**Product**
A round household robot vacuum cleaner that sweeps, vacuums and mops in one pass. A consumer brand sells it under its own name and has it made under contract.

**Who needs it**
Flat owners with hard floors and thin rugs who want daily cleaning at an entry price.

**Volume and cost**
- 100,000 a year.
- Ex-factory cost up to €55, for a shelf price of €149.

**Size and mass**
- Body at most 340 mm across and 85 mm high, to pass under furniture.
- Under 3 kg.

**Cleaning**
- At least 1,200 Pa of suction.
- Clears dust right up to the wall it drives along.
- Holds at least 0.15 l of dust and 0.2 l of water.
- Drives at 0.2 m/s or more.
- Runs 1.6 hours on a charge, at a mean draw of 22 W.

**In the home**
- Crosses door sills up to 12 mm high.
- Never drives over a step down of 50 mm or more.
- Senses a touch anywhere on its front half at 5 N or less.
- Leaves no puddle when parked, or when the mop is off.

**Use and care**
- Dust and water are emptied without turning the robot over.
- Nothing falls out when it is turned over for cleaning.
- The owner can change brushes, filter, cloth and battery with a common screwdriver. The brand sells these as spares.

**Must fit**
- The brand's charging dock: two contacts, 60 mm between centres.
- The brand's adapter: 19 V, 0.6 A, barrel plug 5.5 x 2.1 mm, centre positive.

**Safety**
- The 12 mm test finger of IEC 60335-1 must not reach the fan, also with the dust container out.

**Design reasoning**

**What the limits mean in newtons and watt-hours**

I plan for 2.5 kg, or 24.5 N. With the centre of mass about 8 mm ahead of the drive axle, each drive wheel carries about 11 N and the caster about 2 N. For coming down off a sill I let one wheel take three times the whole weight, about 75 N. The fin that stops its arm then meets the housing with 75 x 55.3 / 17 = 244 N; whether both bear that must be worked out before release.

A run needs 22 W x 1.6 h = 35.2 Wh. A 2,500 mAh cell holds 3.6 V x 2.5 Ah = 9 Wh, so three cells fall short. Four in series give 36 Wh at 14.4 V, in a pack of 70 x 37 x 37 mm.

**One box in the middle, lifted out from above**

The drive axle crosses the centre, so the robot turns within its own circle. Between the wheels sits one box with dust in the middle and a water chamber on each side. The blower stands behind it and the battery ahead.

A drawer at the tail would save the lid and its hinge. But then suction mouth (22 mm), battery (37), blower (66) and caster (32) queue ahead of the axle: 157 mm. A 340 mm circle offers 170, less 6 for the bumper's wall and travel. The 7 mm left won't hold the walls between four bays. Side by side, battery and blower take 103 mm at best, and in a 300 mm body the wheel motors leave 104 between them. Walls would ask for a wider robot, which gets between fewer chair legs.

The lid opens 100°, leans past centre and stays up. A sprung tongue in each side wall of the well snaps into the box, to hold it when the robot is turned over.

**No roller and no pump**

A driven roller lifts more from carpet, but it adds a motor, a gearbox, bearings and a bay. The cost aim and the hard floors decide for a plain suction mouth, fed by two side brushes. Each sweeps a radius of 66 mm about an axis 88 mm from the centre line. It therefore reaches 154 mm, 3 mm past the bumper.

Air rises through the duct into the box, passes the filter and leaves by the blower and the rear grille. A steel guard covers the blower's mouth when the box is out. I reckon with a finger pushed at 20 N, whose tapered tip may press the bars beside it apart with four times that. Bars 1 mm wide, 0.3 mm thick and 18 mm long would see 3,600 MPa and spread. So they are 2 mm wide and 1 mm thick, and a crossbar leaves them 8 mm free: 80 x 8 / 8 = 80 N mm, and 80 / (1 x 2 x 2 / 6) = 120 MPa, where the steel yields at about 210. The twelve windows of 5.5 x 8 mm leave two thirds of the mouth open.

A pump loses for the same reason. Two felt wicks draw the water into the cloth. Pegs on the mop plate lift a valve under each chamber, so without the mop both valves are shut. Air enters through a vent that opens at 0.7 kPa. The water's head is only about 0.46 kPa, so the tank should feed only while the wick draws.

**Wheels that can fall 22 mm**

The suction mouth hangs 6.6 mm over the floor. A 12 mm sill under it holds the body up, and rigid wheels would hang clear. So each wheel sits on an arm that swings 24° about its own motor, 55.3 mm ahead of the axle: 55.3 x sin 24° = 22 mm of drop. The motor stays on the pivot, and its lead hardly moves.

A spring of 0.74 N/mm, stretched from 47 to 68 mm, pulls with 15.5 N at 25 mm from the pivot. That gives 15.5 x 25 / 55.3 = 7 N at the tyre. It must stay below the 11 N that the wheel carries, less the mop cloth's share, or the body floats off its stops. The cloth's share has still to be measured; if it leaves less than 7 N, the spring must be softer.

Pushing hard upsets this. At 10 N of thrust the arm gains 10 x 30 / 55.3 = 5.4 N, and 12.4 N lifts the body. The lift switch then trips on level floor, so the controller counts "picked up" only when the cliff sensors also see no floor.

**One gear set for four gearboxes**

Cost also decides the motors: stock brushed 12 V types. Every gearbox uses the same 12-tooth pinion and the same 42/12 cluster, so one gear mould serves eight places.

- **Wheel:** three stages of 3.5 and one of 22/15 make 62.9 to 1. The motor's 3 mN m becomes 0.14 N m after losses. Its 6,000 rpm would give 95 rpm at the wheel; I plan for 85, or 0.27 m/s on a 60 mm tyre. The driver's current limit sets a peak of 0.3 N m. The teeth of the mesh before the last are stressed hardest: 0.3 x 15 / 22 / 0.0105 = 19.5 N, and 19.5 / (3 x 0.5 x 0.3) = 43 MPa at the tooth root. Acetal bears that as a short peak; in use it is 20 MPa.
- **Side brush:** three stages of 3.5 make 42.9 to 1, for 0.035 N m at 130 rpm.

Acetal runs against nylon in the first and last wheel stages. The loaded wheel axle gets sintered bushes; the slow brush spindle runs in its moulded cover.

**A nose that feels and climbs**

A bumper on straight guides misses hits on the flank. This one floats: 3 mm back and 2.5 mm to each side. Two sprung paddles, 50° each side of the nose, centre it and work the switches. Their 1.1 N springs resist a nose hit with 2 x 1.1 x cos 50° = 1.4 N at first, and about 2 N at the full 3 mm, plus the switch levers.

Ends 8 mm ahead of the axle would miss a touch right beside the wheels, so the bumper reaches 4 mm behind the axle line. The shell's rear wall starts 5 mm further back, which leaves 2 mm when the bumper is pushed home. A push on the flank at the axle points at the robot's centre, as the paddles do, so it doesn't twist the bumper. It meets the near spring with 1.1 x sin 50° = 0.8 N at first.

I lay out the underside for 15 mm sills, to have margin over the 12 asked. The lowest points of the bumper are its screw heads, 15.2 mm up. Two skids beside the caster lead the sill down to 3 mm above the floor, well under the roller's axle at 9 mm.

**Moulds, dies and bought parts**

At 100,000 a year the plastic pieces are injection moulded. Chassis, shell, bumper and arms are PC-ABS for knocks; the box is clear PC, so the owner sees its level. Outer walls are 3 mm and well walls 2.5 mm, mostly with 1° of draft. Where mould halves shut on each other at windows, the edges lean 3°, which avoids many slides. Foams, felts and the bumper's window are die cut. Axles are turned, pivot pins and the caster's stem cold headed, charge plates and the blower's guard stamped.

Motors, blower, battery, switches, sensors, valves, bushes and screws are bought.

**Leads**

The main board lies flat over the battery with sockets round its edges. Rear leads run forward beside the well in slotted combs, clear of the wheel arms. The top's four leads hang in loops behind the bumper, long enough to plug in before the shell closes. Three-way plugs on the charging leads don't fit a brush motor's two-way socket.

**Building and opening it**

Wheel arms, brush gearboxes, blower, top and box are built apart. Gearboxes, duct and caster go into the chassis first, then arms, housings, springs, blower and board. The top is plugged in, lowered and held by six screws from below. The bumper's strip follows, then battery, brushes, mop and box.

A side brush comes off with one screw and the battery hatch with two. Filter and cloth need no tool.

**Check against the brief**

- **Size:** met; the body is 302 mm over the bumper and 74 mm high. The soft side brushes sweep up to 192 mm from the centre.
- **Mass:** not shown yet; 2.5 kg is planned against the 3 allowed, and the pieces' weights have still to be added up.
- **Suction:** to be tested. The blower is rated 1,400 Pa, but only about 25 of the grille's 67 open ovals lie straight behind its outlet, and the guard covers a third of its mouth. The test must include both.
- **Dust at the wall:** to be tested. The tufts reach 3 mm past the bumper, so the robot must drive within 3 mm of the wall. Its outer infrared sensors look only 42° off the nose; if they can't hold that gap, one more must look sideways.
- **Thin rugs:** open, as there is no roller. Pick-up must be tested, and if it falls short the mouth needs a driven roller after all.
- **Capacity:** met; about 0.2 l of dust and 0.23 l of water.
- **Speed:** met; 0.27 m/s.
- **Run time:** 36 / 22 = 1.64 h with a new battery, so nothing is left for ageing. The pack therefore needs stronger cells: 3,000 mAh ones of the same size give 43 Wh. The mean draw is to be tested.
- **12 mm sills:** to be tested. The bumper clears them, and skids and ramps should lift the rest over. The wheel needs 11 N x 24 mm = 0.26 N m, close to the 0.3 peak, and a square edge asks for friction of 1.33, so the tread must hook on. If its 1.5 mm grooves slip, the tyre needs coarser lugs.
- **Stairs:** to be tested going forward; missed in reverse, since all three cliff sensors look down ahead of the wheels. One more behind each drive wheel must stop it there, at the cost of two sensors and their leads. The way of these leads has still to be worked out: the right comb already holds two, the lid's hooks swing beside the main board, and the board's edge has little room for more sockets.
- **Touch at 5 N:** to be tested, on the flanks above all. The bumper covers the whole front half, and its springs ask for about 2 N at most; switch levers and friction come on top.
- **No puddle:** valves shut with the mop off; parked with the mop on, to be tested.
- **Emptying from above:** met.
- **Turned over:** to be tested; the full box weighs about 4.5 N, and each catch should hold 8 N.
- **Spares with a screwdriver:** met.
- **Dock and adapter:** met; plates 60 mm apart, and a matching socket.
- **Test finger:** to be tested. The 5.5 mm windows at the blower's mouth and the 3 mm ovals at the grille are narrow enough, and by the sum above the guard's bars stand a firm push. The finger has still to be tried with the box out.
- **Cost:** not costed; pieces, bought parts and assembly must be summed against the €55 before release. Shared gears, brushed motors, no roller and no pump serve it.

I haven't yet drawn the two rear cliff sensors into the model that follows, and it still names the 2,500 mAh pack. Both hold up its release.

design.py (build123d, millimetres) builds the pieces and their assembly, and ends with product, the parts list, where each made piece names the folder of its shop programs. Its other words: bodies: what moves as one, the first standing still; joins: how the copies of a body hold; joints: a tree, each at 0 in the pose drawn; after: joints that move first; loose: taken away before the rest moves; stops: copies that meet at the end of a range; couples: gears, screws, belts and cables; followers: pushed along until they touch; rolls: how it runs on the floor; springs: their two ends; cables: drawn only; order: each copy with the way it comes from, and how far; show: about six seconds of the product at work; along: threaded on before the wire is fixed; limbs: a latch, tab or flap that bends as part of its piece; yearly: how many are made in a year; spec: the ratings, loads, sizes and flows of such a product; turn: leaves its place by turning; drives: what moves each axis. Part 1 of 4:

FILE: design.py
"""It drives toward +y; its right side is +x."""

from math import acos, asin, atan2, cos, degrees, hypot, pi, radians, sin, tan

from build123d import *


SIDES = (1, -1)  # right, left
DRAFT, FINE_DRAFT, SHUT = 1, 0.6, 3  # the last at windows, steps and open ends, where the mould's halves shut on each other
COVE, RIB_COVE = 1, 0.6  # radius of inside corners between walls, and at the roots of thin ribs
WALL, INNER, LEDGE, THIN, RIB = 3, 2.5, 2.4, 2, 1.6  # outer walls, inner walls, ledges, small housings, ribs
PILOT, CLEAR, BOSS = 1.75, 2.4, 5  # for 2.2 thread-forming screws
BIG_PILOT, BIG_CLEAR, BIG_BOSS = 2.3, 3.2, 6.4  # for 2.9 thread-forming screws
PIN = 2  # ISO 2338 pins of the gears; knurled pins of hinge and caster
PIN_TIGHT, PIN_SNUG, PIN_FREE = PIN - 0.02, PIN - 0.01, PIN + 0.2  # snug: in PC, which cracks under a tight fit; the knurl grips
PIVOT_LONG, PIVOT_HEAD, PIVOT_KNURL, PIVOT_EDGE = 16.8, (3.2, 0.8), 2.4, 0.2
VESTIGE = 0.6  # room over a gate
HEAD_ROOM, WASHER, LEAD_IN = 4.8, 0.5, 0.3  # counterbore for a 2.2 screw; a screw's captive washer; chamfer at a bore's mouth

# Body
RADIUS, HEIGHT = 150, 74
FLOOR_Z, RIM_Z, SEAM_Z, SHOULDER_Z, DECK_Z = 9, 18.5, 21.5, 68, 70
FLOOR_TOP, FLANGE_TOP, CEILING = FLOOR_Z + WALL, RIM_Z + LEDGE, DECK_Z - WALL
RAMP_R, RAMP_TOP_R, FLANGE_R = 128, 139, 144
BLEND, SEAM_GAP = 0.8, 0.4  # of the edges in view; the shadow line over the chassis's band
SPLIT_Y = -9  # where rear wall and ring end
DECK_R, FRONT_DECK_R, DECK_STEP_Y = 134.5, 128, -1
SKIRT_R, SKIRT_STEPS = 141.5, [(14, 31), (76, 41), (112, 61)]  # the shell behind the bumper: from y on, down to z
RING_IN_R, RING_OUT_R, RING_WALL = 139.3, 143, 1.8
RING_SCREW_R, RING_SCREWS = 141, (-172, -138, -104, -76, -42, -8)
NAIL_WIDE, NAIL_R = 22, (140.8, 142.5)  # the dish behind the ring's crest that lets a nail under the lid: foot and top of its wall
TOWERS, TOWER_Z = [(48, 86), (112, -68), (56, -120)], 52  # each side

# Well: half width, rear y, front y, corner radius and floor of each step
WELL_STEPS = [(77, -67, 31.5, 9, 64), (75, -65, 29.5, 7, 53), (70.5, -63, 27.5, 5, 16)]
WELL_X, WELL_REAR, WELL_FRONT, WELL_R, WELL_Z = WELL_STEPS[-1]
GRIP_X, GRIP_Y, GRIP_Z = 83.3, (-45, 7.5), 56
PORT_X, PORT_Z = 27, (17, 43)  # the blower's mouth in the well's rear wall
CATCH_Y, CATCH_WIDE, CATCH_Z = -20, 8, (17.5, 48)  # a spring tongue in each side wall holds the box down
CATCH_ROOT, CATCH_SLIT = 10.6, 1.4  # widths of the tongue and of its slits at their top
CATCH_X = (WELL_X - 3.5, WELL_X + 3.1)
NOTCH_Z, CATCH_GRIP = (19.6, 24.6), 1.1  # the box's notch, and how far the tongue's barb reaches into it

# Grille, jack and labels
GRILLE_Z, GRILLE_ROWS, GRILLE_CELLS, GRILLE_OPEN = 44, 7, 19, 6.5
GRILLE_PITCH, GRILLE_RISE, GRILLE_CELL = 8.55, 3.75, (5.4, 3)
GRILLE_TIP, GRILLE_CORNER, GRILLE_HIGH, GRILLE_SUNK = 85, 67.5, 29.6, 0.5
JACK_ANGLE, JACK_Z, JACK_R = 46, 29.7, 147.5
JACK_NOTCH, JACK_NOTCH_Z, PLUG_D = 12.8, 35.5, 6.2  # the notch's sides lean
JACK_AXIS, JACK_FRONT = 6.5, 13.7  # DC socket 5.5 x 2.1: axis over its board, face ahead of its origin
JACK_SCREWS = [(-10, 3), (10, 3)]
STICKER_ANGLES, STICKER_Z = (49.5, 57.5), (24, 38)
LABEL_SIZE, LABEL_Y, FILM = (83, 19), -117.5, 0.15

# Lid, front panel and pod
LID_R, LID_Y, LID_T, LID_OPEN = 138, 59, 3, 100
LID_Z = HEIGHT - LID_T
HINGE_X, HINGE_Y, HINGE_Z = 66.5, 71.5, 64.5
HOOK_WIDE, HOOK_IN, HOOK_OUT, HOOK_HUB, HOOK_WEB = 10, 17, 23, 4, 4.3
HOOK_TURN = -DRAFT  # the web that joins hub and gooseneck
HOOK_LEAN = LID_OPEN - 90 - HOOK_TURN  # its slope when the lid is open
LUG_T, LUG_R = 3, 4
LUG_GAP = PIVOT_LONG - 2 * LUG_T
MAGNET_AT, MAGNET_D, MAGNET_T, CAP_D, CAP_SUNK = (34, -113), 8, 1.5, 12.5, 1.8
DECK_MAGNET_T, DECK_SKIN = 3, 1.4
SCOOP_D, SCOOP_LIP = 16, 0.8
PIP_GROUPS = [(106.5, -57, 0), (121, 6, -90)]  # x, y and heading of three pips
PIP_D, PIP_RING, LONE_PIP, LID_RIB = 2.6, 3.6, (23.3, 51.5), (82, 111, 52)
EJECTORS = [(0, -105), (65, -104), (115, -22), (0, 32), (68, 46)]
PANEL_R, PANEL_Y, PANEL_T, PANEL_EDGE = 136, 59.5, 2.4, HEIGHT - 1
PANEL_SCREWS, PANEL_FOOT = [(98, 66), (58, 104)], 64.4
POD_WIDE, POD_Y, POD_WALL = 32, (43, 132), 1.6
BUTTON_D, BUTTON_RIM, BUTTONS = 16, 1.2, [(0, 87), (0, 116)]
POD_SCREWS, KEY_BOARD_Z = [(0, 72), (0, 101.5)], 63
PCB, KEY_HIGH, KEY_TRAVEL, KEY_PLAY = 1.6, 5, 0.25, 0.25
COLLAR_Z = HEIGHT - POD_WALL - KEY_PLAY  # a button rests on its switch, its collar clear of the pod

# Bumper
BUMPER_R, BUMPER_Y, BUMPER_Z, BUMPER_WALL = 151, -4, 18.2, 3  # its ends reach behind the axle line
BUMP, SWAY = 3, 2.5  # it floats so far back, and so far to each side
FLOAT = [(SWAY, 0), (SWAY, -0.6), (0.6, -BUMP)]  # corners of that field, each side
LIP_R, LIP_Z, CAP_SLOPE_R = 131.5, 69.8, (137.2, 141.8)
STRIP_R, STRIP_SCREW_R, STRIP_SEAT, STRIP_SCREWS = 142.3, 146.3, 17, (10, 45, 80)  # screws from the nose, each side
PEG_R, PEG_D, PEGS = 133.4, 3.6, (25, 75)
WINDOW_R, WINDOW_T, WINDOW_Z, WINDOW_ANGLE, EYES = 149.7, 0.8, (45, 58), 50, (-42, 0, 42)

# A sprung paddle on each side centres the bumper and works a switch. A hit at the nose moves both by 1.9,
# one on a flank only the near one, by 1.9 to 2.4
PADDLE_ANGLE, PADDLE_Y, PADDLE_LONG, PADDLE_Z = 50, 128, 32, 62.7
PADDLE_HIGH, PADDLE_T, PADDLE_POST, PADDLE_SWING = 5, 3, 4.6, (-0.6, 4.3)
PADDLE_STOP, PADDLE_SWITCH = 24, (20.5, -9.35)  # from its pivot
BUMP_SPRING_D, BUMP_SPRING_WIRE, BUMP_SPRING_LONG = 4, 0.35, 13

# Gearing: module, teeth, profile shift
PINION, WHEEL = (0.5, 12, 0.3), (0.5, 42, -0.3)
LAST_PINION, LAST_WHEEL = (0.8, 15, 0.2), (0.8, 22, -0.2)
BACKLASH = 0.06  # off each tooth
FACE, PINION_FACE, LAST_FACE, GEAR_Z, GEAR_STEP = 3, 4, 5, 2.6, 3.5
STAGE = PINION[0] * (PINION[1] + WHEEL[1]) / 2
ARM = 3 * STAGE + LAST_PINION[0] * (LAST_PINION[1] + LAST_WHEEL[1]) / 2
BRUSH_TRAIN = 3 * STAGE
CASE_R, ARM_DEEP, BRUSH_DEEP, CASE_SCREW_R = 14.3, 18.4, 14.4, 12.2
MOTOR_SCREW, MOTOR_BOSS, MOTOR_SHAFT, SHAFT_END = 8.5, 8, 2, 6.6  # faces of motors 370 and 500: two M2.5 at 17
MOTOR_PINION_Z = GEAR_Z - 0.4
ARM_PIN, BRUSH_PIN, PIN_Z, PIN_GRIP, GEAR_DISH = 18, 14, 1, 7, 1.2
LAST_HUB_SUNK = 2  # the cover's boss reaches into the last cluster and holds its pin
GATE_R, GATE_DIMPLE = 5.5, 3  # the gears' gates lie sunk: in a wheel's dish, and in a dimple of the axle gear

# Wheels and their bays
TYRE_D, TYRE_WIDE, HUB_D, TREADS = 60, 16, 52, 24
AXLE_Z, ARM_X, TYRE_X, DROP = TYRE_D / 2, 88.6, 110, 24
AXLE_D, AXLE_FOOT, AXLE_LONG, AXLE_FLAT, AXLE_FLAT_LONG = 4.96, 2.2, 31.6, 2, 9.2
AXLE_THREAD, AXLE_THREAD_DEEP, AXLE_DRILL, AXLE_EDGE, AXLE_COLLAR = 2.5, 6, (2.05, 8), 0.3, 6
BUSH = (5, 9, 5)  # sintered bush: bore, outside, length
WHEEL_MOTOR, COLLAR_D, STUB_D = (24.4, 30.8), 27.8, 8
ARM_BAY, WHEEL_BAY = (88, 111.6, -17, 71.3), (108, 127.3, -32, 36)
ROOF_Z, HOOD_R, BAY_R = 48, 35, 1.5
HOUSING_SCREWS = [(80.8, 26, 0), (98, -24.2, 90), (106, 78.5, -90)]  # x, y, way to the wall
FIN_T, FIN_HIGH, EYE_HIGH, EYE_R, HORN_T = 3, 23.5, 25, 3, 2.4
ANCHOR, ANCHOR_D, LIFT_SWITCH = (97, -12), 4.4, (92.8, 38.2)
ARM_SPRING_D, ARM_SPRING_WIRE, HOOK_SEAT = 6, 0.8, 1  # the front hook bears this far behind the eye's centre

# Side brushes
BRUSH_AT, BRUSH_SLANT, BRUSH_SEAT = (88, 89.5), 33, 21.2
BRUSH_MOTOR, BRUSH_MOTOR_Z = (32, 19.5), BRUSH_SEAT + THIN + BRUSH_DEEP
COVER_PEGS, COVER_PEG = [(1.5 * STAGE, s * CASE_SCREW_R) for s in SIDES], (2.5, 4)  # pressed into the case
DOWEL_AT, DOWEL_D = (4, 0), 3  # with the spindle's boss it places the gearbox on the chassis
SPINDLE_D, SQUARE, SQUARE_Z, NECK_Z, BEARING_Z = 7, 4.6, 7.1, 11, 12.8
BRUSH_HUB_Z, BRUSH_HUB_R, BRUSH_SCREW_Z, BRUSH_R = (3.6, 8.3), 11.5, 5.7, 66
TUFT_D, TUFT_R, TUFT_Z, TUFT_DIP, SLEEVE_R, STRAND = 2, 4.5, 6.7, 12, 24, (0.3, 1)  # left straight, a tuft would end 6 under the floor

# Underside
CASTER_Y, CASTER_D, CASTER_SKIRT, CASTER_TOP, TRAIL = 112, 32, 11.5, 23, 4.5
ROLLER_D, ROLLER_WIDE, FORK_HUB_D, FORK_HUB_Z = 18, 11.2, 9, 28
STEM_D, STEM_Z, STEM_TOP, STEM_HEAD, STEM_EDGE = 4, 20, 41.5, (6.4, 1.3), 0.4
CLIP_Z, CLIP_GROOVE = 39.2, (3.2, 0.65)  # DIN 6799 3.2
SKID_X = (18.2, 20.6)  # two skids lead a sill of 15 past the nose's cliff sensor, and down to 6 under the roller's axle
SKID = [(137.6, RIM_Z), (137.4, 16.2), (RAMP_R, 8.6), (115, 3), (109, 3), (96, FLOOR_Z)]
CLIFF_R, CLIFFS, CLIFF_SEAT, CLIFF_EAR = 135.3, (-66, 0, 66), 20.3, 7.5
PLATE_AT, PLATE_SIZE, PLATE_T, PLATE_Z, PLATE_SEAT, PLATE_SCREW = (30, 103), 14, 0.8, 8.4, 17, 11.7
PLATE_BEND, PLATE_TAIL, PLATE_LEG = 0.8, 8, 5
BATTERY, BATTERY_Y, HATCH_T, BAY_Z = (70, 37, 37), 64.5, 1.8, 48.5
HATCH_SCREW_X, EAR_D = 44, 8.4
POCKET_X, POCKET_Y, COUPLER, COUPLER_AT = 13, 90.4, (10, 6, 20), (0, 86.9, 22)  # the battery's plug lies in a pocket of the bay
DUCT_X, DUCT_Y, DUCT_Z, DUCT_SLOPE = 41, (4, 26.4), 33.8, 19
OUTLET_X, OUTLET_Y, FUNNEL_Z = 33.5, (6.7, 18.7), (15, 27)  # the duct narrows to its outlet; the box's inlet is 0.5 larger all round
SEAL_T, SEAL_SET = 3, 2.2  # the duct's foam: free, and under the bin
DUCT_SCREW, DUCT_EAR_Z, DUCT_NOSE, LIP_Y, LIP_LONG = (32, 34), FLOOR_Z + 1.6, 42.4, 0, 84
LANE_X, LANE_RIB, COMBS, COMB_X = (74.4, 76), 26, (-30, 6), 82  # ribs beside the well: the rear leads lie behind them, in slotted combs
MASTER_AT, MASTER_Z = (92, -60), 14
WICK_AT, WICK_T, WICK_Z = (54, -48), 5, (3.5, WELL_Z + 1.3)  # the cloth presses on its end
MOP_MAGNET, MOP_PEG_D, MOP_PEG_Z, MOP_Z = (50, -78), 10, WELL_Z + 2.5, 5
MOP_RAMP, MOP_RAMP_X = [(-10, FLOOR_Z - 0.6), (-25.5, 1.8)], 67
MOP_HOOK_Y, MOP_HOOK_T, MOP_BARB = (-49, -39), 2, 0.7
CLOTH_T, CLOTH_SET, CLOTH_R, CLOTH_X, CLOTH_Y, TAPES = 4.5, 4, 114, 76, -28, [(28, -92), (24, -42)]  # the floor squeezes the cloth to CLOTH_SET

# Blower and main board
FAN_Y, FAN_R, FAN_Z, FAN_EAR_R, FAN_EARS, FAN_SEAT = -103, 33, (31, 54), 41, (20, 160, 225), 30.5
FAN_MOUTH_Y, FAN_OUTLET_Y, EXHAUST_T = -65.1, -140, 5
GUARD_T, GASKET_T = 1, 3  # the bin squeezes the gasket by 0.8 to 0.9
SOUND_WALL = (63, 38)  # x and lower edge
GROMMET = (5, 8, 11, 4.5)  # bore, panel hole, outside, height
BOARD_Z, BOARD_SCREWS = 55, [(24.5, 48.5), (30, 78)]
BOARD_OUTLINE = [(55, 38), (55, 79), (36, 79), (36, 122)]
SOCKETS = {  # side-entry, on the main board: JST series, x, y, and the heading of the mouth
    "right wheel": ("PH", 48.5, 60, 0), "left wheel": ("PH", -48.5, 60, 180), "right brush": ("PH", 31, 112.5, 0), "left brush": ("PH", -31, 112.5, 180),
    "right cliff": ("GH", 50.5, 73.5, 0), "left cliff": ("GH", -50.5, 73.5, 180), "nose cliff": ("GH", -11.5, 118, 90), "bumper": ("GH", 11.5, 118, 90),
    "right bump": ("GH", 22, 118, 90), "left bump": ("GH", -22, 118, 90), "buttons": ("GH", -0.5, 118, 90), "battery": ("XH", 29, 100, 0),
    "plates": ("PH", -31, 99, 180), "fan": ("PH", -40, 45.5, -90), "jack": ("PH", 47, 45.5, -90), "switch": ("XH", 34.5, 49, -90)}
MOUTHS = {"GH": (2.5, 2.2), "PH": (3.8, 2.5), "XH": (5.8, 3)}  # from a socket's middle, and over the board

# The box that fills the well, 0.2 l of dust between two water chambers of 0.23 l in all; drawn where it sits
BIN_PLAY, BIN_TOP, BIN_RIM, BIN_HALF, PARTITION, MOUTH_Y = 0.6, 64.2, (1.5, 1.8), 35.3, 1.5, -8
TANK_Z = BIN_TOP + THIN
DIRECTOR, BEAD = (0.8, 0.5), (1.2, 0.2)  # the weld's ridge, wide and high: as moulded, and melted into its groove
FILTER, FILTER_Z, MESH_T, FOAM_T, HEPA_T, FILTER_TAB = (69, 44.4, 12), WELL_Z + THIN + 0.1, 0.3, 3, 7.3, (18, 8)
FILTER_SEAL_T, FILTER_SEAL_SET = 2, 1.4  # foams of filter and cover: free, and squeezed
COVER_Z = TANK_Z + FILTER_SEAL_SET
KNUCKLE_X, KNUCKLE_R, KNUCKLE_Z, KNUCKLE_HEEL, KNUCKLE_SWING = (40, 50), 2.2, TANK_Z + 2.4, 1.7, 112  # hinges of cover and bail
COVER_HINGE_Y, BAIL_Y, BAIL_X, BAIL_BAR, BAIL_T = -63.8, -18, (41, 47), (17, 25), 3.2
DISH_X, DISH_Y, DISH_Z = 14, (MOUTH_Y + 3.6, 22.3), TANK_Z - 9  # a fingertip gets under the bail and under the cover's tab here
LATCH_EDGE, LATCH_WIDE, LATCH_T = (-10.2, DISH_Z - RIB), 10, 1.4  # y and z of the edge that the cover's latch catches
FLAP_PEGS, FLAP_T, FLAP_PEG_D, FLAP_HEAD = [(x, 21.9) for x in (-27, -9, 9, 27)], 0.5, 2.2, (3.8, 0.8)
FILLER_AT, FILLER_D, PLUG_TAB, VENT_AT = (57, -38), 14, (10, 25), (57, 8)
VALVE_D, VALVE_SEAT, VALVE_HIGH, VALVE_LIFT = 14, 4.5, 11, 2
BIN_ASIDE = 205

SWITCH_PITCH, SWITCH_PEG, SWITCH_T, SWITCH_HINGE, SWITCH_LIFT = 6.5, 2.08, 5.8, (-5.4, 5.3, 2.9), 12.5  # 13 x 6 lever microswitch


# ---------------------------------------------------------------- sketches and features

def both(*points):
    """The points, each with its mirror image in the centre plane."""
    return [(s * p[0], *p[1:]) for p in points for s in SIDES if s > 0 or p[0]]


def polar(r, angle):
    return r * cos(radians(angle)), r * sin(radians(angle))


def from_nose(r, angles):
    return both(*[polar(r, 90 - a) for a in angles])


def lean(rise, draft=DRAFT):
    return rise * tan(radians(draft))


def discs(d, *at):
    with BuildSketch() as sketch:
        with Locations(*(at or [(0, 0)])):
            Circle(d / 2)
    return sketch.sketch


def oblong(x0, x1, y0, y1, r=0, grow=0):
    with BuildSketch() as sketch:
        with Locations(((x0 + x1) / 2, (y0 + y1) / 2)):
            Rectangle(abs(x1 - x0) + 2 * grow, abs(y1 - y0) + 2 * grow)
        if r:
            fillet(sketch.vertices(), r + grow)
    return sketch.sketch


def slot(a, b, wide):
    with BuildSketch() as sketch:
        with Locations(((a[0] + b[0]) / 2, (a[1] + b[1]) / 2)):
            SlotCenterToCenter(hypot(b[0] - a[0], b[1] - a[1]), wide, rotation=degrees(atan2(b[1] - a[1], b[0] - a[0])))
    return sketch.sketch


def outline(*points, r=0):
    turning = sum(a[0] * b[1] - a[1] * b[0] for a, b in zip(points, points[1:] + points[:1]))
    with BuildSketch() as sketch:
        Polygon(*(points if turning > 0 else points[::-1]), align=None)
        if r:
            fillet(sketch.vertices(), r)
    return sketch.sketch


def drawn(sketch, z0, z1, draft=DRAFT, plane=Plane.XY):
    """The sketch, laid at z0 and drawn to z1; it narrows on the way by the draft (widens, if that is negative)."""
    way, solids = plane.z_dir * (1 if z1 > z0 else -1), []
    for face in sketch.faces():
        solid = Solid.extrude(face.moved(plane.offset(z0).location), way * abs(z1 - z0))
        if draft:
            sides = [f for f in solid.faces() if abs(f.normal_at().dot(way)) < 0.5]
            solid = solid.draft(sides, Plane(plane.offset(z0).origin, z_dir=way), draft)
        solids.append(solid)
    return Part(solids)


def pad(*args, **words):
    add(drawn(*args, **words))


def pocket(*args, **words):
    add(drawn(*args, **words), mode=Mode.SUBTRACT)


def trim(*args, **words):
    add(drawn(*args, **words), mode=Mode.INTERSECT)


def bore(d, z0, z1, *at, plane=Plane.XY):
    pocket(discs(d, *at), z0, z1, 0, plane)


def lead_in(d, z, way, *at, plane=Plane.XY):
    """A chamfer at the mouth z of a bore that runs up (way 1) or down (-1) from there."""
    pocket(discs(d + 2 * LEAD_IN, *at), z, z + way * (LEAD_IN + 0.1), 45, plane)


def level(shape, z):
    """The edges that lie at this height."""
    return [e for e in shape.edges() if all(abs((e @ t).Z - z) < 0.001 for t in (0, 0.3, 1))]


def cupped(sketch, z0, z1, draft=DRAFT, r=COVE):
    """Drawn, and rounded at its far end."""
    solid = drawn(sketch, z0, z1, draft)
    return solid.fillet(r, level(solid, z1))


def rooted(solid, z, way, r=COVE):
    """The solid on a patch of the wall that it stands on (way 1) or hangs from (-1) at z, with a radius round its root."""
    box = solid.bounding_box()
    patch = drawn(oblong(box.min.X, box.max.X, box.min.Y, box.max.Y, grow=r + 0.5), z, z - way * 0.5, 0)
    joined, rim = solid + patch, [e.center() for e in level(patch, z)]
    return joined.fillet(r, [e for e in level(joined, z) if e.center() not in rim])


def spun(*points, arc=360, start=0):
    """A profile of (radius, z) points revolved about z."""
    return Solid.revolve((Rot(0, 0, start) * (Plane.XZ * outline(*points))).face(), arc, Axis.Z)


def rims(solid, z, *radii):
    """The circles of a revolved solid at this height and these radii."""
    return [e for e in solid.edges().filter_by(GeomType.CIRCLE) if abs(e.arc_center.Z - z) < 0.01 and any(abs(e.radius - r) < 0.01 for r in radii)]


def teeth(module, count, shift, turn=0, backlash=BACKLASH):
    """A 20 degree involute spur gear; one tooth points along x, turned on by so many pitches."""
    pitch = module * count / 2
    base, tip, root = pitch * cos(radians(20)), pitch + module * (1 + shift), pitch - module * (1.25 - shift)
    involute = lambda r: tan(acos(min(base / r, 1))) - acos(min(base / r, 1))
    thick = module * (pi / 2 + 2 * shift * tan(radians(20))) - backlash
    half = lambda r: degrees(thick / (2 * pitch) + involute(pitch) - involute(r))
    foot, step, edges = max(base, root), 360 / count, []
    for k in range(count):
        mid = (k + turn) * step
        for s in SIDES:
            edges.append(Edge.make_three_point_arc(*[polar(r, mid + s * half(r)) for r in (foot, (foot + tip) / 2, tip)]))
            if foot > root:
                edges.append(Edge.make_line(polar(root, mid + s * half(foot)), polar(foot, mid + s * half(foot))))
        edges.append(Edge.make_line(polar(tip, mid - half(tip)), polar(tip, mid + half(tip))))
        edges.append(Edge.make_line(polar(root, mid + half(foot)), polar(root, mid + step - half(foot))))
    return Sketch([Face(Wire(edges))])


REAR = Plane.XZ  # its normal points to the tail
NOSE = Plane((0, 0, 0), x_dir=(-1, 0, 0), z_dir=(0, 1, 0))
DUCT_TOP = Plane((0, sum(DUCT_Y) / 2, DUCT_Z), x_dir=(1, 0, 0), z_dir=(0, -sin(radians(DUCT_SLOPE)), cos(radians(DUCT_SLOPE))))
JACK_PLACE = Rot(0, 0, JACK_ANGLE) * Pos(0, JACK_FRONT - JACK_R, 0)
CLIFF_PLACES = [Rot(0, 0, -a) * Pos(0, CLIFF_R, 0) for a in CLIFFS]
FAN_POSTS = [(x, y + FAN_Y) for x, y in (polar(FAN_EAR_R, a) for a in FAN_EARS)]
RING_POSTS = [polar(RING_SCREW_R, a) for a in RING_SCREWS]
BUMPER_POSTS = from_nose(STRIP_SCREW_R, STRIP_SCREWS)
ARM_PLACES = [Plane((s * ARM_X, ARM, AXLE_Z), x_dir=(0, -1, 0), z_dir=(s, 0, 0)).location for s in SIDES]
BRUSH_WAY = polar(1, -BRUSH_SLANT)
BRUSH_PLACES = [Plane((s * (BRUSH_AT[0] - BRUSH_TRAIN * BRUSH_WAY[0]), BRUSH_AT[1] - BRUSH_TRAIN * BRUSH_WAY[1], BRUSH_MOTOR_Z),
                      x_dir=(s * BRUSH_WAY[0], BRUSH_WAY[1], 0), z_dir=(0, 0, -1)).location for s in SIDES]

PADDLE_PLACES = [Rot(0, 0, -s * PADDLE_ANGLE) * Pos(-s * PADDLE_LONG, PADDLE_Y, PADDLE_Z) * Rot(0, 90 - 90 * s, 0) for s in SIDES]


def plan(place, points):
    """Points of a placed piece, seen from above."""
    return [tuple((place * Pos(p)).position)[:2] for p in points]


def case_screws(long):
    return [(-CASE_SCREW_R, 0), *[(long - STAGE / 2 - 0.5, s * CASE_SCREW_R) for s in SIDES]]


BRUSH_POSTS = [p for place in BRUSH_PLACES for p in plan(place, case_screws(BRUSH_TRAIN))]


def bay(grow=0):
    """The opening for the right arm and its wheel."""
    with BuildSketch() as shape:
        add(oblong(*ARM_BAY, BAY_R, grow) + oblong(*WHEEL_BAY, BAY_R, grow))
        necks = [(WHEEL_BAY[0] - grow, ARM_BAY[2] - grow), (ARM_BAY[1] + grow, WHEEL_BAY[3] + grow)]
        fillet([v for v in shape.vertices() if any(hypot(v.X - x, v.Y - y) < 0.01 for x, y in necks)], COVE + THIN - grow)
    return shape.sketch


def paired(sketch):
    return Sketch([*sketch.faces(), *[f.mirror(Plane.YZ) for f in sketch.faces()]])


def mirrored(solid):
    return Part([*solid.solids(), *[s.mirror(Plane.YZ) for s in solid.solids()]])


def duct_plan(grow=0):
    return oblong(-DUCT_X, DUCT_X, *DUCT_Y, 1, grow)


def outlet_plan(grow=0):
    return oblong(-OUTLET_X, OUTLET_X, *OUTLET_Y, 2, grow)


def battery_plan(grow=0):
    """The pack's bay, with the pocket for its plug."""
    pack = oblong(-BATTERY[0] / 2, BATTERY[0] / 2, BATTERY_Y - BATTERY[1] / 2, BATTERY_Y + BATTERY[1] / 2, 0.8, 0.4 + grow)
    return pack + oblong(-POCKET_X, POCKET_X, BATTERY_Y, POCKET_Y, 1.2, grow)


def hatch_plan(grow=0):
    body = oblong(-BATTERY[0] / 2 - 3, BATTERY[0] / 2 + 3, BATTERY_Y - BATTERY[1] / 2 - 3, BATTERY_Y + BATTERY[1] / 2 + 3, 2, grow)
    return body + oblong(-POCKET_X, POCKET_X, BATTERY_Y, POCKET_Y, 1, 2.4 + grow) + slot(*both((HATCH_SCREW_X, BATTERY_Y)), 10 + 2 * grow)


def trunnion_seats(way):
    """Half of each arm bearing lies in the chassis (way -1), half in the housing (1)."""
    seat = lambda d, x: (drawn(discs(d, (ARM, AXLE_Z)), x - THIN, x + 2 * THIN, 0, Plane.YZ)
                         & drawn(oblong(x, x + THIN, ARM - d, ARM + d, grow=0.5), AXLE_Z + way * (d / 2 + 1), AXLE_Z, -SHUT))
    return Part([*seat(COLLAR_D + 0.3, ARM_BAY[0] - THIN).solids(), *seat(STUB_D + 0.25, ARM_BAY[1]).solids()])


def lead_window():
    """For the battery's lead."""
    return drawn(oblong(-6, 6, POCKET_Y - 5, POCKET_Y + 4), BAY_Z + INNER, BAY_Z - 4, SHUT)


# ---------------------------------------------------------------- chassis

UNDERSIDE = [(0, FLOOR_Z), (RAMP_R, FLOOR_Z), (RAMP_TOP_R, RIM_Z), (RADIUS, RIM_Z)]


def make_chassis():
    lip = RADIUS - WALL - 0.2
    master = lambda grow: oblong(MASTER_AT[0] - 9, MASTER_AT[0] + 9, MASTER_AT[1] - 6.75, MASTER_AT[1] + 6.75, 1, grow)
    housing_posts, jack_posts = both(*[p[:2] for p in HOUSING_SCREWS]), plan(JACK_PLACE, JACK_SCREWS)
    cliff_posts = [p for place in CLIFF_PLACES for p in plan(place, [(CLIFF_EAR, 0)])]
    plate_posts, hatch_posts = both((PLATE_AT[0], PLATE_AT[1] - PLATE_SCREW)), both((HATCH_SCREW_X, BATTERY_Y))
    dowels = [p for place in BRUSH_PLACES for p in plan(place, [DOWEL_AT])]
    jack_seat, hatch_seat, caster = JACK_Z + JACK_AXIS, FLOOR_Z + HATCH_T + THIN, (0, CASTER_Y)
    above = spun(*[(r, z + 1) for r, z in UNDERSIDE], (RADIUS, HEIGHT), (0, HEIGHT))
    stand = lambda sketch, top: add(rooted(drawn(sketch, top, FLOOR_Z, -DRAFT), FLOOR_TOP, 1))
    rib = lambda sketch, top: add(rooted(drawn(sketch, FLOOR_Z, top, FINE_DRAFT), FLOOR_TOP, 1, RIB_COVE))
    with BuildPart() as chassis:
        # what stands on the floor
        pad(discs(BIG_BOSS, *housing_posts), AXLE_Z, FLOOR_Z, -DRAFT)
        for x, y, way in HOUSING_SCREWS:
            pad(paired(Pos(x, y) * Rot(0, 0, way) * oblong(0, 6, -0.7, 0.7)), AXLE_Z, FLOOR_Z, -FINE_DRAFT)
        add(rooted(drawn(hatch_plan(THIN), hatch_seat, FLOOR_Z, -DRAFT), FLOOR_TOP, 1, RIB_COVE))
        add(rooted(drawn(battery_plan(INNER), BAY_Z + INNER, FLOOR_Z, -DRAFT), hatch_seat, 1) & drawn(hatch_plan(THIN), FLOOR_Z, HEIGHT, 0))
        pad(discs(BOSS, *both(*BOARD_SCREWS)), BOARD_Z, BAY_Z, -DRAFT)
        stand(discs(CASTER_D + 1.6 + 2 * THIN, caster), CASTER_TOP + THIN)
        pad(discs(FORK_HUB_D + 0.8 + 2 * THIN, caster), FORK_HUB_Z + THIN, CASTER_TOP, -DRAFT)
        pad(discs(STEM_D + 2 * THIN, caster), CLIP_Z - 0.2, FORK_HUB_Z, -DRAFT)
        stand(discs(11, *both(*TOWERS)), TOWER_Z)
        stand(discs(8.4, *BRUSH_POSTS), BRUSH_SEAT)
        stand(discs(DOWEL_D + 3.4, *dowels), BRUSH_SEAT)
        pad(discs(17.2, *both(BRUSH_AT)), RIM_Z, FLOOR_Z, -DRAFT)
        stand(discs(BIG_BOSS + 1, *FAN_POSTS), FAN_SEAT)
        pad(discs(GROMMET[0], *FAN_POSTS), FAN_SEAT, FAN_SEAT + GROMMET[3])
        pad(discs(BOSS, *jack_posts), jack_seat, FLOOR_Z, -DRAFT)
        pad(discs(BOSS, *plate_posts, *both(DUCT_SCREW)), PLATE_SEAT, FLOOR_Z, -DRAFT)
        pad(discs(BOSS, *hatch_posts), hatch_seat + 5.5, FLOOR_Z, -DRAFT)
        pad(discs(EAR_D + 2 * THIN, *hatch_posts), hatch_seat + THIN, FLOOR_Z, -DRAFT)
        pad(discs(EAR_D + 2 * THIN, *both(DUCT_SCREW)), DUCT_EAR_Z + THIN, FLOOR_Z, -DRAFT)
        stand(master(THIN), MASTER_Z + 1.6)
        rib(discs(2 * FAN_R + RIB, (0, FAN_Y)) - discs(2 * FAN_R - RIB, (0, FAN_Y)), PORT_Z[0] - 0.5)
        rib(oblong(-75, 75, -70.6, -69), PORT_Z[0] - 0.5)
        rib(paired(oblong(*LANE_X, -121, 32.5)), LANE_RIB)
        for y in COMBS:
            pad(paired(oblong(LANE_X[1] - 1, ARM_BAY[0] - 1, y - RIB / 2, y + RIB / 2)), FLOOR_Z, LANE_RIB - 1, FINE_DRAFT)
            pocket(paired(oblong(COMB_X - 1.6, COMB_X + 1.6, y - 2, y + 2)), LANE_RIB, FLOOR_TOP + 3)
        rib(paired(oblong(46, 87, 31.5, 33.5)), 26)
        rib(paired(oblong(75, 112, -72.3, -70.7)), 26)
        rib(paired(oblong(60, 61.6, 32, 98)), 16)
        with Locations(*CLIFF_PLACES):
            pad(oblong(-11.5, 11.5, -4, 4, 1, THIN), CLIFF_SEAT + THIN, FLOOR_Z, -DRAFT)
        pad(discs(BOSS, *cliff_posts), CLIFF_SEAT + 6.5, CLIFF_SEAT, -DRAFT)
        add(above, mode=Mode.INTERSECT)

        # the dish, with a lip that locates the shell, and the walls of the wheel bays
        dish = spun(*UNDERSIDE, (RADIUS, SEAM_Z - SEAM_GAP), (RADIUS - SEAM_GAP, SEAM_Z - SEAM_GAP), (RADIUS - SEAM_GAP, SEAM_Z), (lip, SEAM_Z), (lip, SEAM_Z + 1.8),
                    (lip - 1.4, SEAM_Z + 1.8), (lip - 1.4, FLANGE_TOP), (RAMP_TOP_R - 1.8, FLANGE_TOP), (RAMP_R - 1.1, FLOOR_TOP), (0, FLOOR_TOP))
        dish = dish.fillet(BLEND, rims(dish, RIM_Z, RADIUS))
        dish = dish.fillet(WALL / 2, rims(dish, RIM_Z, RAMP_TOP_R) + rims(dish, FLOOR_TOP, RAMP_R - 1.1))
        dish = dish.fillet(RIB_COVE, rims(dish, FLANGE_TOP, lip - 1.4))
        walls = drawn(paired(bay(THIN)), AXLE_Z, FLOOR_Z, -DRAFT) & above
        walled = dish + walls
        add(walled.fillet(COVE, new_edges(dish, walls, combined=walled)))
        ahead = oblong(-160, 160, SPLIT_Y, 160)
        pocket(ahead - discs(2 * FLANGE_R), RIM_Z, SEAM_Z + 2, 0)  # the bumper takes the rim's place
        pocket(oblong(-160, 160, SPLIT_Y - 4, 160) - discs(2 * FLANGE_R), SEAM_Z, SEAM_Z + 2, 0)
        bore(BOSS + 2 * BUMP + 0.8, RIM_Z, FLANGE_TOP, *BUMPER_POSTS)
        skid = outline(*SKID, (SKID[-1][0], FLOOR_Z + 1), (RAMP_R - 2, FLOOR_Z + 1), (RAMP_TOP_R - 3, RIM_Z))
        add(drawn(paired(oblong(*SKID_X, 0, RADIUS)), RIM_Z, 0, FINE_DRAFT) & drawn(skid, -RADIUS, RADIUS, 0, Plane.YZ))

        # openings from below
        pocket(paired(bay()), AXLE_Z, FLOOR_Z, -DRAFT)
        add(mirrored(trunnion_seats(-1)), mode=Mode.SUBTRACT)
        pocket(hatch_plan(0.2), FLOOR_Z, FLOOR_Z + HATCH_T, 0)
        pocket(discs(EAR_D + 0.4, *hatch_posts), FLOOR_Z + HATCH_T, hatch_seat)
        pocket(discs(EAR_D + 0.4, *both(DUCT_SCREW)), FLOOR_Z, DUCT_EAR_Z)
        for room, top in ((battery_plan(), BAY_Z), (discs(CASTER_D + 1.6, caster), CASTER_TOP)):
            hollow = drawn(room, top, FLOOR_Z, -DRAFT)
            add(hollow.fillet(COVE, level(hollow, top)), mode=Mode.SUBTRACT)
        add(lead_window(), mode=Mode.SUBTRACT)
        pocket(discs(FORK_HUB_D + 0.8, caster), FORK_HUB_Z, CASTER_TOP, -DRAFT)
        bore(STEM_D + 0.2, FORK_HUB_Z, CLIP_Z, caster)
        pocket(discs(6.2, *both(*TOWERS)), TOWER_Z - LEDGE, FLOOR_Z, -DRAFT)
        bore(BIG_CLEAR, TOWER_Z - LEDGE, TOWER_Z, *both(*TOWERS))
        pocket(discs(5, *BRUSH_POSTS), BRUSH_SEAT - 1.6, FLOOR_Z, -DRAFT)
        bore(CLEAR, BRUSH_SEAT - 1.6, BRUSH_SEAT, *BRUSH_POSTS)
        pocket(discs(14, *both(BRUSH_AT)), FLOOR_Z, RIM_Z - LEDGE)
        bore(SPINDLE_D + 4.1, RIM_Z - LEDGE, RIM_Z + 1, *both(BRUSH_AT))
        lead_in(SPINDLE_D + 4.1, RIM_Z, -1, *both(BRUSH_AT))
        pocket(discs(DOWEL_D + 0.2, *dowels), BRUSH_SEAT, FLOOR_TOP, FINE_DRAFT)
        lead_in(DOWEL_D + 0.2, BRUSH_SEAT, -1, *dowels)
        pocket(discs(2.4, *jack_posts), jack_seat - 10, FLOOR_Z, -DRAFT)  # cored out
        pocket(discs(3.4, *housing_posts), AXLE_Z - 10.5, FLOOR_Z, -DRAFT)
        pocket(discs(4, *FAN_POSTS), FAN_SEAT - 8, FLOOR_Z, -DRAFT)
        pocket(master(0), MASTER_Z, FLOOR_Z, -DRAFT)
        pocket(Pos(MASTER_AT) * oblong(-6.75, 6.75, -4.25, 4.25), MASTER_Z, MASTER_Z + 2, 0)  # cut-out of a 15 x 10.5 rocker switch
        pocket(duct_plan(0.2), FLOOR_Z, FLOOR_TOP, 0)
        pocket(duct_plan(COVE), FLOOR_Z, FLOOR_Z + COVE, 45)  # clears the duct's root
        pocket(paired(oblong(LANE_X[1], LANE_X[1] + MOP_HOOK_T + 1.4, MOP_HOOK_Y[0] - 0.3, MOP_HOOK_Y[1] + 0.3)), FLOOR_Z, FLOOR_TOP + COVE, 0)
        pocket(paired(Pos(PLATE_AT) * oblong(-PLATE_SIZE / 2, PLATE_SIZE / 2, -PLATE_SIZE / 2, PLATE_SIZE / 2, grow=0.25)), FLOOR_Z, FLOOR_TOP, 0)
        bore(MOP_PEG_D + 0.3, FLOOR_Z, FLOOR_TOP, *both(WICK_AT))
        bore(MAGNET_D + 0.15, FLOOR_Z, FLOOR_Z + MAGNET_T, *both(MOP_MAGNET))
        with Locations(*CLIFF_PLACES):
            pocket(oblong(-11.5, 11.5, -4, 4, 1), CLIFF_SEAT, FLOOR_Z, -DRAFT)
            pocket(oblong(-10, 3.6, -3.4, 3.4), CLIFF_SEAT, CLIFF_SEAT + THIN, 0)

        # pilot holes
        pocket(discs(BIG_PILOT + 0.05, *housing_posts), AXLE_Z, AXLE_Z - 8.5, FINE_DRAFT)
        pocket(discs(BIG_PILOT + 0.05, *FAN_POSTS), FAN_SEAT + GROMMET[3], FAN_SEAT - 6, FINE_DRAFT)
        bore(PILOT, BOARD_Z, BAY_Z + 1, *both(*BOARD_SCREWS))
        bore(PILOT, jack_seat, jack_seat - 8, *jack_posts)
        bore(PILOT, PLATE_SEAT, FLOOR_Z + 1.2, *plate_posts)
        bore(PILOT, hatch_seat, hatch_seat + 5.5, *hatch_posts)
        bore(PILOT, DUCT_EAR_Z, PLATE_SEAT, *both(DUCT_SCREW))
        bore(PILOT, CLIFF_SEAT, CLIFF_SEAT + 6.5, *cliff_posts)

        tab = drawn(oblong(-JACK_NOTCH, JACK_NOTCH, -JACK_R - 1.7, -JACK_R), FLANGE_TOP, JACK_NOTCH_Z - 0.2, FINE_DRAFT)
        with Locations(Rot(0, 0, JACK_ANGLE)):  # the tab that fills the shell's notch in front of the jack
            pocket(oblong(-8, 8, -lip - 0.1, -lip + 2), SEAM_Z, SEAM_Z + 2, 0)
            add(tab & drawn(oblong(-JACK_NOTCH / 2 + 0.2, JACK_NOTCH / 2 - 0.2, -2 * RADIUS, 0), FLANGE_TOP, JACK_NOTCH_Z, SHUT))
            bore(PLUG_D, JACK_R - 1, RADIUS, (0, JACK_Z), plane=REAR)  # for a 5.5 barrel plug
    return chassis.part


def make_battery_hatch():
    with BuildPart() as hatch:
        pad(hatch_plan(), FLOOR_Z, FLOOR_Z + HATCH_T, 0)
        ears = both((HATCH_SCREW_X, BATTERY_Y))
        pad(discs(EAR_D, *ears), FLOOR_Z + HATCH_T, FLOOR_Z + HATCH_T + THIN)
        bore(HEAD_ROOM, FLOOR_Z, FLOOR_Z + THIN, *ears)  # the heads lie sunk, clear of sills
        bore(CLEAR, FLOOR_Z, FLOOR_Z + HATCH_T + THIN, *ears)
        pocket(oblong(-25, 25, BATTERY_Y - 12, BATTERY_Y + 12, 2), FLOOR_Z, FLOOR_Z + 0.3, 0)  # field for the rating label
    return hatch.part


def make_battery_pad():
    with BuildPart() as foam:
        pad(oblong(-25, 25, -9, 9, 2), 0, 1, 0)
    return foam.part


def funnel(lower, upper):
    low, high = (Pos(0, 0, z) * sketch.face() for z, sketch in zip(FUNNEL_Z, (lower, upper)))
    return Solid.make_loft([low.outer_wire(), high.outer_wire()], ruled=True) + drawn(upper, FUNNEL_Z[1], DUCT_Z + 5, FINE_DRAFT)


def duct_waist():
    """The room round the funnel, under the duct's top plate."""
    rear = lambda z: (DUCT_Y[0] + lean(z - FLOOR_Z), z)
    under = lambda y: DUCT_Z + (y - DUCT_TOP.origin.Y) * tan(radians(DUCT_SLOPE)) - THIN
    skin = lambda x, y: outline(*[(s * px, py) for s in SIDES for px, py in [(x + 0.4, 0), (x, y - 2), (x - 2, y)][::s]])
    far = 2 * DUCT_NOSE
    section = outline(rear(WELL_Z + 0.6), (far, WELL_Z + 0.6 - lean(far)), (far, under(far)), rear(under(DUCT_Y[0])))
    return drawn(section, -DUCT_X - 2, DUCT_X + 2, 0, Plane.YZ) - funnel(skin(DUCT_X - 0.4, DUCT_Y[1] - 0.2), skin(OUTLET_X + THIN, OUTLET_Y[1] + THIN + 0.1))


def make_suction_duct():
    face, top, waist = FLOOR_Z - LEDGE, DUCT_Z + 5, duct_waist()
    neck = [e for e in waist.faces().sort_by(Axis.Z)[-1].edges() if abs(e.center().X) < OUTLET_X + WALL and e.center().Y < DUCT_Y[1]]
    mouth = oblong(THIN + 0.3 - DUCT_X, DUCT_X - THIN - 0.3, DUCT_Y[0] + THIN + 0.3, DUCT_Y[1] - THIN - 0.3, 2)
    with BuildPart() as duct:
        pad(duct_plan(), FLOOR_Z, top)
        pocket(oblong(-60, 60, -30, 30), 0, 20, 0, DUCT_TOP)
        add(waist.fillet(RIB_COVE, neck), mode=Mode.SUBTRACT)
        pad(oblong(-DUCT_X - 5, DUCT_X + 5, LIP_Y - 4, DUCT_NOSE, 5), FLOOR_Z, face, 4)
        fillet(duct.faces().filter_by(Axis.Z).group_by(Axis.Z)[1].face().inner_wires().edges(), COVE)
        pocket(outline((DUCT_NOSE - 4.5, face), (DUCT_NOSE, face), (DUCT_NOSE, FLOOR_Z - 0.8)), -60, 60, 0, Plane.YZ)  # rides up on sills
        pad(discs(EAR_D, *both(DUCT_SCREW)), FLOOR_Z, DUCT_EAR_Z)
        pocket(mouth, FUNNEL_Z[0], face, -DRAFT)
        add(funnel(mouth, outlet_plan(0.1)), mode=Mode.SUBTRACT)
        pocket(oblong(-LIP_LONG / 2, LIP_LONG / 2, LIP_Y - 0.6, LIP_Y + 0.6, grow=0.1), face, FLOOR_Z, 0)
        pocket(oblong(-LIP_LONG / 2, LIP_LONG / 2, LIP_Y - 1.8, LIP_Y + 1.8, grow=0.1), FLOOR_Z, FLOOR_Z - 1.2, 0)
        bore(HEAD_ROOM, face, face + THIN, *both(DUCT_SCREW))
        bore(CLEAR, face, DUCT_EAR_Z, *both(DUCT_SCREW))
    return duct.part


def along_duct(plane, y):
    """Where y lies on a plane that slopes like the duct's top."""
    return (y - plane.origin.Y) / cos(radians(DUCT_SLOPE))


def make_duct_seal():  # soft foam, like the blower's gasket: 5 N squeeze it
    rear, front = along_duct(DUCT_TOP, OUTLET_Y[0] - 0.1), along_duct(DUCT_TOP, OUTLET_Y[1] + 0.8)
    with BuildPart() as seal:
        pad(oblong(-OUTLET_X - 3.3, OUTLET_X + 3.3, rear - 2.2, front + 2.6, 4.5) - oblong(-OUTLET_X - 0.3, OUTLET_X + 0.3, rear, front, 2), 0, SEAL_T, 0)
    return seal.part


LIP_SECTION = [(0.6, 0.3), (0.6, FLOOR_Z - 1.2), (1.8, FLOOR_Z - 1.2), (1.8, FLOOR_Z), (-1.8, FLOOR_Z), (-1.8, FLOOR_Z - 1.2), (-0.6, FLOOR_Z - 1.2), (-0.6, 0.3)]


def make_scraper_lip():
    with BuildPart() as lip:
        pad(outline(*LIP_SECTION), -LIP_LONG / 2, LIP_LONG / 2, 0, Plane.YZ)
    return lip.part


def make_charge_plate():  # contact face on z = 0
    half, t, rise = PLATE_SIZE / 2, PLATE_T, PLATE_SEAT - PLATE_Z
    with BuildPart() as plate:
        with BuildSketch(Plane.YZ) as section:
            Polygon((-half - PLATE_TAIL, rise), (-half, rise), (-half, 0), (half, 0), (half, PLATE_LEG), (half - t, PLATE_LEG),
                    (half - t, t), (t - half, t), (t - half, rise + t), (-half - PLATE_TAIL, rise + t), align=None)
            at = lambda *points: [v for v in section.vertices() if any(hypot(v.X - x, v.Y - y) < 0.01 for x, y in points)]
            fillet(at((-half, 0), (half, 0), (t - half, rise + t)), PLATE_BEND + t)
            fillet(at((t - half, t), (half - t, t), (-half, rise)), PLATE_BEND)
        extrude(amount=half, both=True)
        bore(CLEAR, rise, rise + t, (0, -PLATE_SCREW))
    return plate.part


def make_caster_fork():
    skirt, cheek = CASTER_SKIRT, ROLLER_WIDE / 2 + 0.4
    with BuildPart() as fork:
        pad(discs(CASTER_D), skirt, STEM_Z + THIN)
        pocket(discs(CASTER_D - 3.2), skirt, STEM_Z)
        pad(discs(FORK_HUB_D), STEM_Z, FORK_HUB_Z)  # its top is the thrust face
        pad(paired(oblong(cheek, PIVOT_LONG / 2, -TRAIL - 3.8, -TRAIL + 3.8)), STEM_Z, ROLLER_D / 2 - 3.4, FINE_DRAFT)
        bore(STEM_D - 0.06, STEM_Z, FORK_HUB_Z)  # on the stem's knurl
        bore(PIN_TIGHT, -PIVOT_LONG / 2, PIVOT_LONG / 2, (-TRAIL, ROLLER_D / 2), plane=Plane.YZ)
        lead_in(PIN_TIGHT, PIVOT_LONG / 2, -1, (-TRAIL, ROLLER_D / 2), plane=Plane.YZ)
        lead_in(STEM_D - 0.06, STEM_Z, 1)
    return fork.part


def make_caster_roller():
    half = ROLLER_WIDE / 2
    with BuildPart() as roller:
        with BuildSketch(Plane.XZ):
            with BuildLine():
                ThreePointArc((ROLLER_D / 2 - 1.3, -half), (ROLLER_D / 2, 0), (ROLLER_D / 2 - 1.3, half))
                Polyline((ROLLER_D / 2 - 1.3, half), (PIN_FREE / 2, half), (PIN_FREE / 2, -half), (ROLLER_D / 2 - 1.3, -half))
            make_face()
        revolve(axis=Axis.Z)
        for s in SIDES:
            pocket(discs(ROLLER_D - 5.4) - discs(5.4), s * half, s * 0.9)
            lead_in(PIN_FREE, s * half, -s)
    return roller.part


def make_caster_stem():
    with BuildPart() as stem:
        pad(discs(STEM_HEAD[0]), STEM_Z - STEM_HEAD[1], STEM_Z, 0)
        pad(discs(STEM_D), STEM_Z, STEM_TOP, 0)
        chamfer(stem.edges().group_by(Axis.Z)[-1], STEM_EDGE)
        fillet(stem.edges().group_by(Axis.Z)[0], STEM_EDGE)
        pocket(discs(STEM_D + 1) - discs(CLIP_GROOVE[0]), CLIP_Z, CLIP_Z + CLIP_GROOVE[1], 0)
    return stem.part


def make_pivot_pin():  # of the hinges and the roller, knurled under its head
    with BuildPart() as pin:
        pad(discs(PIVOT_HEAD[0]), 0, PIVOT_HEAD[1], 0)
        pad(discs(PIN), 0, -PIVOT_LONG, 0)
        chamfer(pin.edges().group_by(Axis.Z)[0], PIVOT_EDGE)
        fillet(pin.edges().group_by(Axis.Z)[-1], PIVOT_EDGE)
    return pin.part


def mop_plan(grow=0):
    with BuildSketch() as shape:
        Circle(CLOTH_R + grow)
        add(oblong(-CLOTH_X, CLOTH_X, -RADIUS, CLOTH_Y, grow=grow), mode=Mode.INTERSECT)
        fillet(shape.vertices(), 8 + grow)
    return shape.sketch

def hook_taper(top):
    return drawn(paired(oblong(LANE_X[1] - 2.6, RADIUS, MOP_HOOK_Y[0] + 0.2, MOP_HOOK_Y[1] - 0.2)), MOP_Z, top, SHUT)


def mop_windows():
    """Under each hook's barb."""
    return hook_taper(LANE_RIB + MOP_BARB + 0.2) & drawn(oblong(-LANE_X[1], LANE_X[1], -RADIUS, 0, grow=0.3), MOP_Z, HEIGHT, FINE_DRAFT)


def make_mop_plate():  # two pegs open the box's valves and lead the water to the wicks; two hooks (8 N each) and two magnets hold it
    top, rib, (nose, toe) = MOP_Z + INNER, LANE_X[1] - lean(LANE_RIB - FLOOR_Z, FINE_DRAFT), MOP_RAMP
    ramp = outline((nose[0], FLOOR_Z), nose, toe, (CLOTH_Y + 0.4, toe[1]), (CLOTH_Y + 0.2, MOP_Z), (CLOTH_Y - 3, MOP_Z), (CLOTH_Y - 3, FLOOR_Z))
    trough = outline((nose[0] - 4.2, FLOOR_Z), (toe[0] + 1.2, toe[1] + 2.9), (toe[0] + 0.1, toe[1] + 2.9), (toe[0], top), (CLOTH_Y - 4, top), (CLOTH_Y - 4, FLOOR_Z))
    back, tip = LANE_X[1] + 0.3 + MOP_HOOK_T, LANE_RIB + 3.6
    hook = outline((back - MOP_HOOK_T, MOP_Z), (back, MOP_Z), (back - lean(tip - MOP_Z), tip), (rib + 0.8, tip), (rib - MOP_BARB, LANE_RIB + MOP_BARB + 0.5),
                   (rib - MOP_BARB, LANE_RIB + MOP_BARB), (rib + 0.25, LANE_RIB - 0.25))
    with BuildPart() as plate:
        pad(mop_plan(-1), FLOOR_Z, MOP_Z, 20)
        add(drawn(ramp, -CLOTH_X, CLOTH_X, 0, Plane.YZ) & drawn(oblong(-MOP_RAMP_X, MOP_RAMP_X, -RADIUS, 0), FLOOR_Z, 0, 3))  # rides up on sills ahead of the cloth
        pad(paired(oblong(CLOTH_X - 6, back + 1.6, MOP_HOOK_Y[0] - 3.5, MOP_HOOK_Y[1] + 3.5, 1.5)), FLOOR_Z, MOP_Z, 3)
        pocket(mop_plan(-3.5), FLOOR_Z, top)
        add(drawn(trough, -CLOTH_X, CLOTH_X, 0, Plane.YZ) & drawn(oblong(THIN - MOP_RAMP_X, MOP_RAMP_X - THIN, -RADIUS, 0), FLOOR_Z, 0, 3), mode=Mode.SUBTRACT)
        with Locations((0, -70)):
            with GridLocations(24, 0, 4, 1):
                pad(oblong(-RIB / 2, RIB / 2, -34, 40), top, FLOOR_Z, 0)
        add(mop_windows(), mode=Mode.SUBTRACT)
        add(mirrored(drawn(hook, 0, RADIUS, 0, REAR)) & hook_taper(tip))
        pad(discs(MOP_PEG_D, *both(WICK_AT)), top, MOP_PEG_Z - 0.6, FINE_DRAFT)
        pad(discs(MOP_PEG_D - 0.25, *both(WICK_AT)), MOP_PEG_Z - 0.6, MOP_PEG_Z, 40)
        with Locations(*both(WICK_AT)):
            pocket(oblong(-WICK_T / 2, WICK_T / 2, -WICK_T / 2, WICK_T / 2, grow=-0.1), MOP_Z, WICK_Z[1], FINE_DRAFT)
            pocket(paired(oblong(0.75, 2.1, -2.1, 2.1)), WICK_Z[1], MOP_PEG_Z, 0)  # the bar between these stops the wick and lifts the valve
        pad(discs(MAGNET_D + 3, *both(MOP_MAGNET)), top, FLOOR_Z)
        bore(MAGNET_D + 0.15, FLOOR_Z, FLOOR_Z - MAGNET_T, *both(MOP_MAGNET))
    return plate.part


def make_mop_cloth():
    with BuildPart() as cloth:
        pad(mop_plan(), 0, CLOTH_T, 0)
    return cloth.part


def make_wick():  # meters the water: about 1 ml a minute into a damp cloth
    with BuildPart() as wick:
        pad(oblong(-WICK_T / 2, WICK_T / 2, *WICK_Z), 0, WICK_T, 0)
    return wick.part


# ---------------------------------------------------------------- upper shell, lid and pod

def wall_radius(z):
    return RADIUS - lean(z - SEAM_Z)


def wall_cone(sunk):
    return drawn(discs(2 * (RADIUS - sunk)), SEAM_Z, SHOULDER_Z)


def shell_plan(inset):
    return (discs(2 * (RADIUS - inset)) & oblong(-160, 160, -160, SPLIT_Y - inset)) + discs(2 * (SKIRT_R - inset))


def deck_back(inset):
    return outline(*[(x, y - inset) for x, y in [(160, -160), (160, SPLIT_Y), (DECK_R, SPLIT_Y), (FRONT_DECK_R - 1, DECK_STEP_Y),
                                                 (1 - FRONT_DECK_R, DECK_STEP_Y), (-DECK_R, SPLIT_Y), (-160, SPLIT_Y), (-160, -160)]])


def deck_plan(inset):
    return (discs(2 * (DECK_R - inset)) & deck_back(inset)) + discs(2 * (FRONT_DECK_R - inset))


def grille_field():
    high = GRILLE_HIGH / 2
    return Pos(0, GRILLE_Z) * outline((GRILLE_TIP, 0), (GRILLE_CORNER, high), (-GRILLE_CORNER, high), (-GRILLE_TIP, 0), (-GRILLE_CORNER, -high), (GRILLE_CORNER, -high), r=4)


def grille_cells(through):
    """Staggered ovals; those of the border are blind."""
    rows = range(-(GRILLE_ROWS // 2), GRILLE_ROWS // 2 + 1)
    cells = [(k - (GRILLE_CELLS - abs(row) - 1) / 2, row) for row in rows for k in range(GRILLE_CELLS - abs(row))]
    with BuildSketch() as sketch:
        with Locations(*[(k * GRILLE_PITCH, GRILLE_Z + row * GRILLE_RISE) for k, row in cells if (abs(k) <= GRILLE_OPEN and abs(row) < rows[-1]) == through]):
            SlotOverall(*GRILLE_CELL)
    return sketch.sketch


def skirt_steps():
    """What is cut from the shell behind the bumper, with a window for each paddle."""
    steps = [drawn(oblong(-180, 180, y, 180), z, SEAM_Z, -SHUT) for y, z in SKIRT_STEPS]
    return steps + drawn(at_paddles(oblong(PADDLE_LONG - 4.5, PADDLE_LONG + 4.5, 6, 20)), SHOULDER_Z - LEDGE, SEAM_Z, -SHUT).solids()


def at_paddles(sketch):
    return paired(Rot(0, 0, -PADDLE_ANGLE) * Pos(-PADDLE_LONG, PADDLE_Y) * sketch)


def jack_notch():
    return Rot(0, 0, JACK_ANGLE) * drawn(oblong(-JACK_NOTCH / 2, JACK_NOTCH / 2, -RADIUS - 2, -RADIUS + 5), SEAM_Z, JACK_NOTCH_Z, SHUT)


def blower_port():
    return drawn(oblong(-PORT_X - 0.5, PORT_X + 0.5, WELL_REAR - 3, WELL_REAR + 1), PORT_Z[1] + 1, WELL_Z - INNER, -SHUT)


def tub_side(z):
    """Half the box's width."""
    return WELL_X - BIN_PLAY + lean(z - WELL_STEPS[1][-1])


def catch_windows(top):
    """In the well's floor under each catch, and the slits beside its tongue."""
    half, foot = CATCH_ROOT / 2 + CATCH_SLIT, WELL_Z - INNER
    reach = half + lean(CATCH_Z[1] - foot, SHUT)
    across = lambda y0, y1: paired(oblong(WELL_X - 0.5, WELL_X + 3, CATCH_Y + y0, CATCH_Y + y1))
    slits = [drawn(across(s * CATCH_ROOT / 2, s * half), CATCH_Z[1], foot, -SHUT) for s in SIDES]
    return drawn(paired(oblong(WELL_X - 4.5, WELL_X + 4, CATCH_Y - reach, CATCH_Y + reach)), foot, top, SHUT) + slits
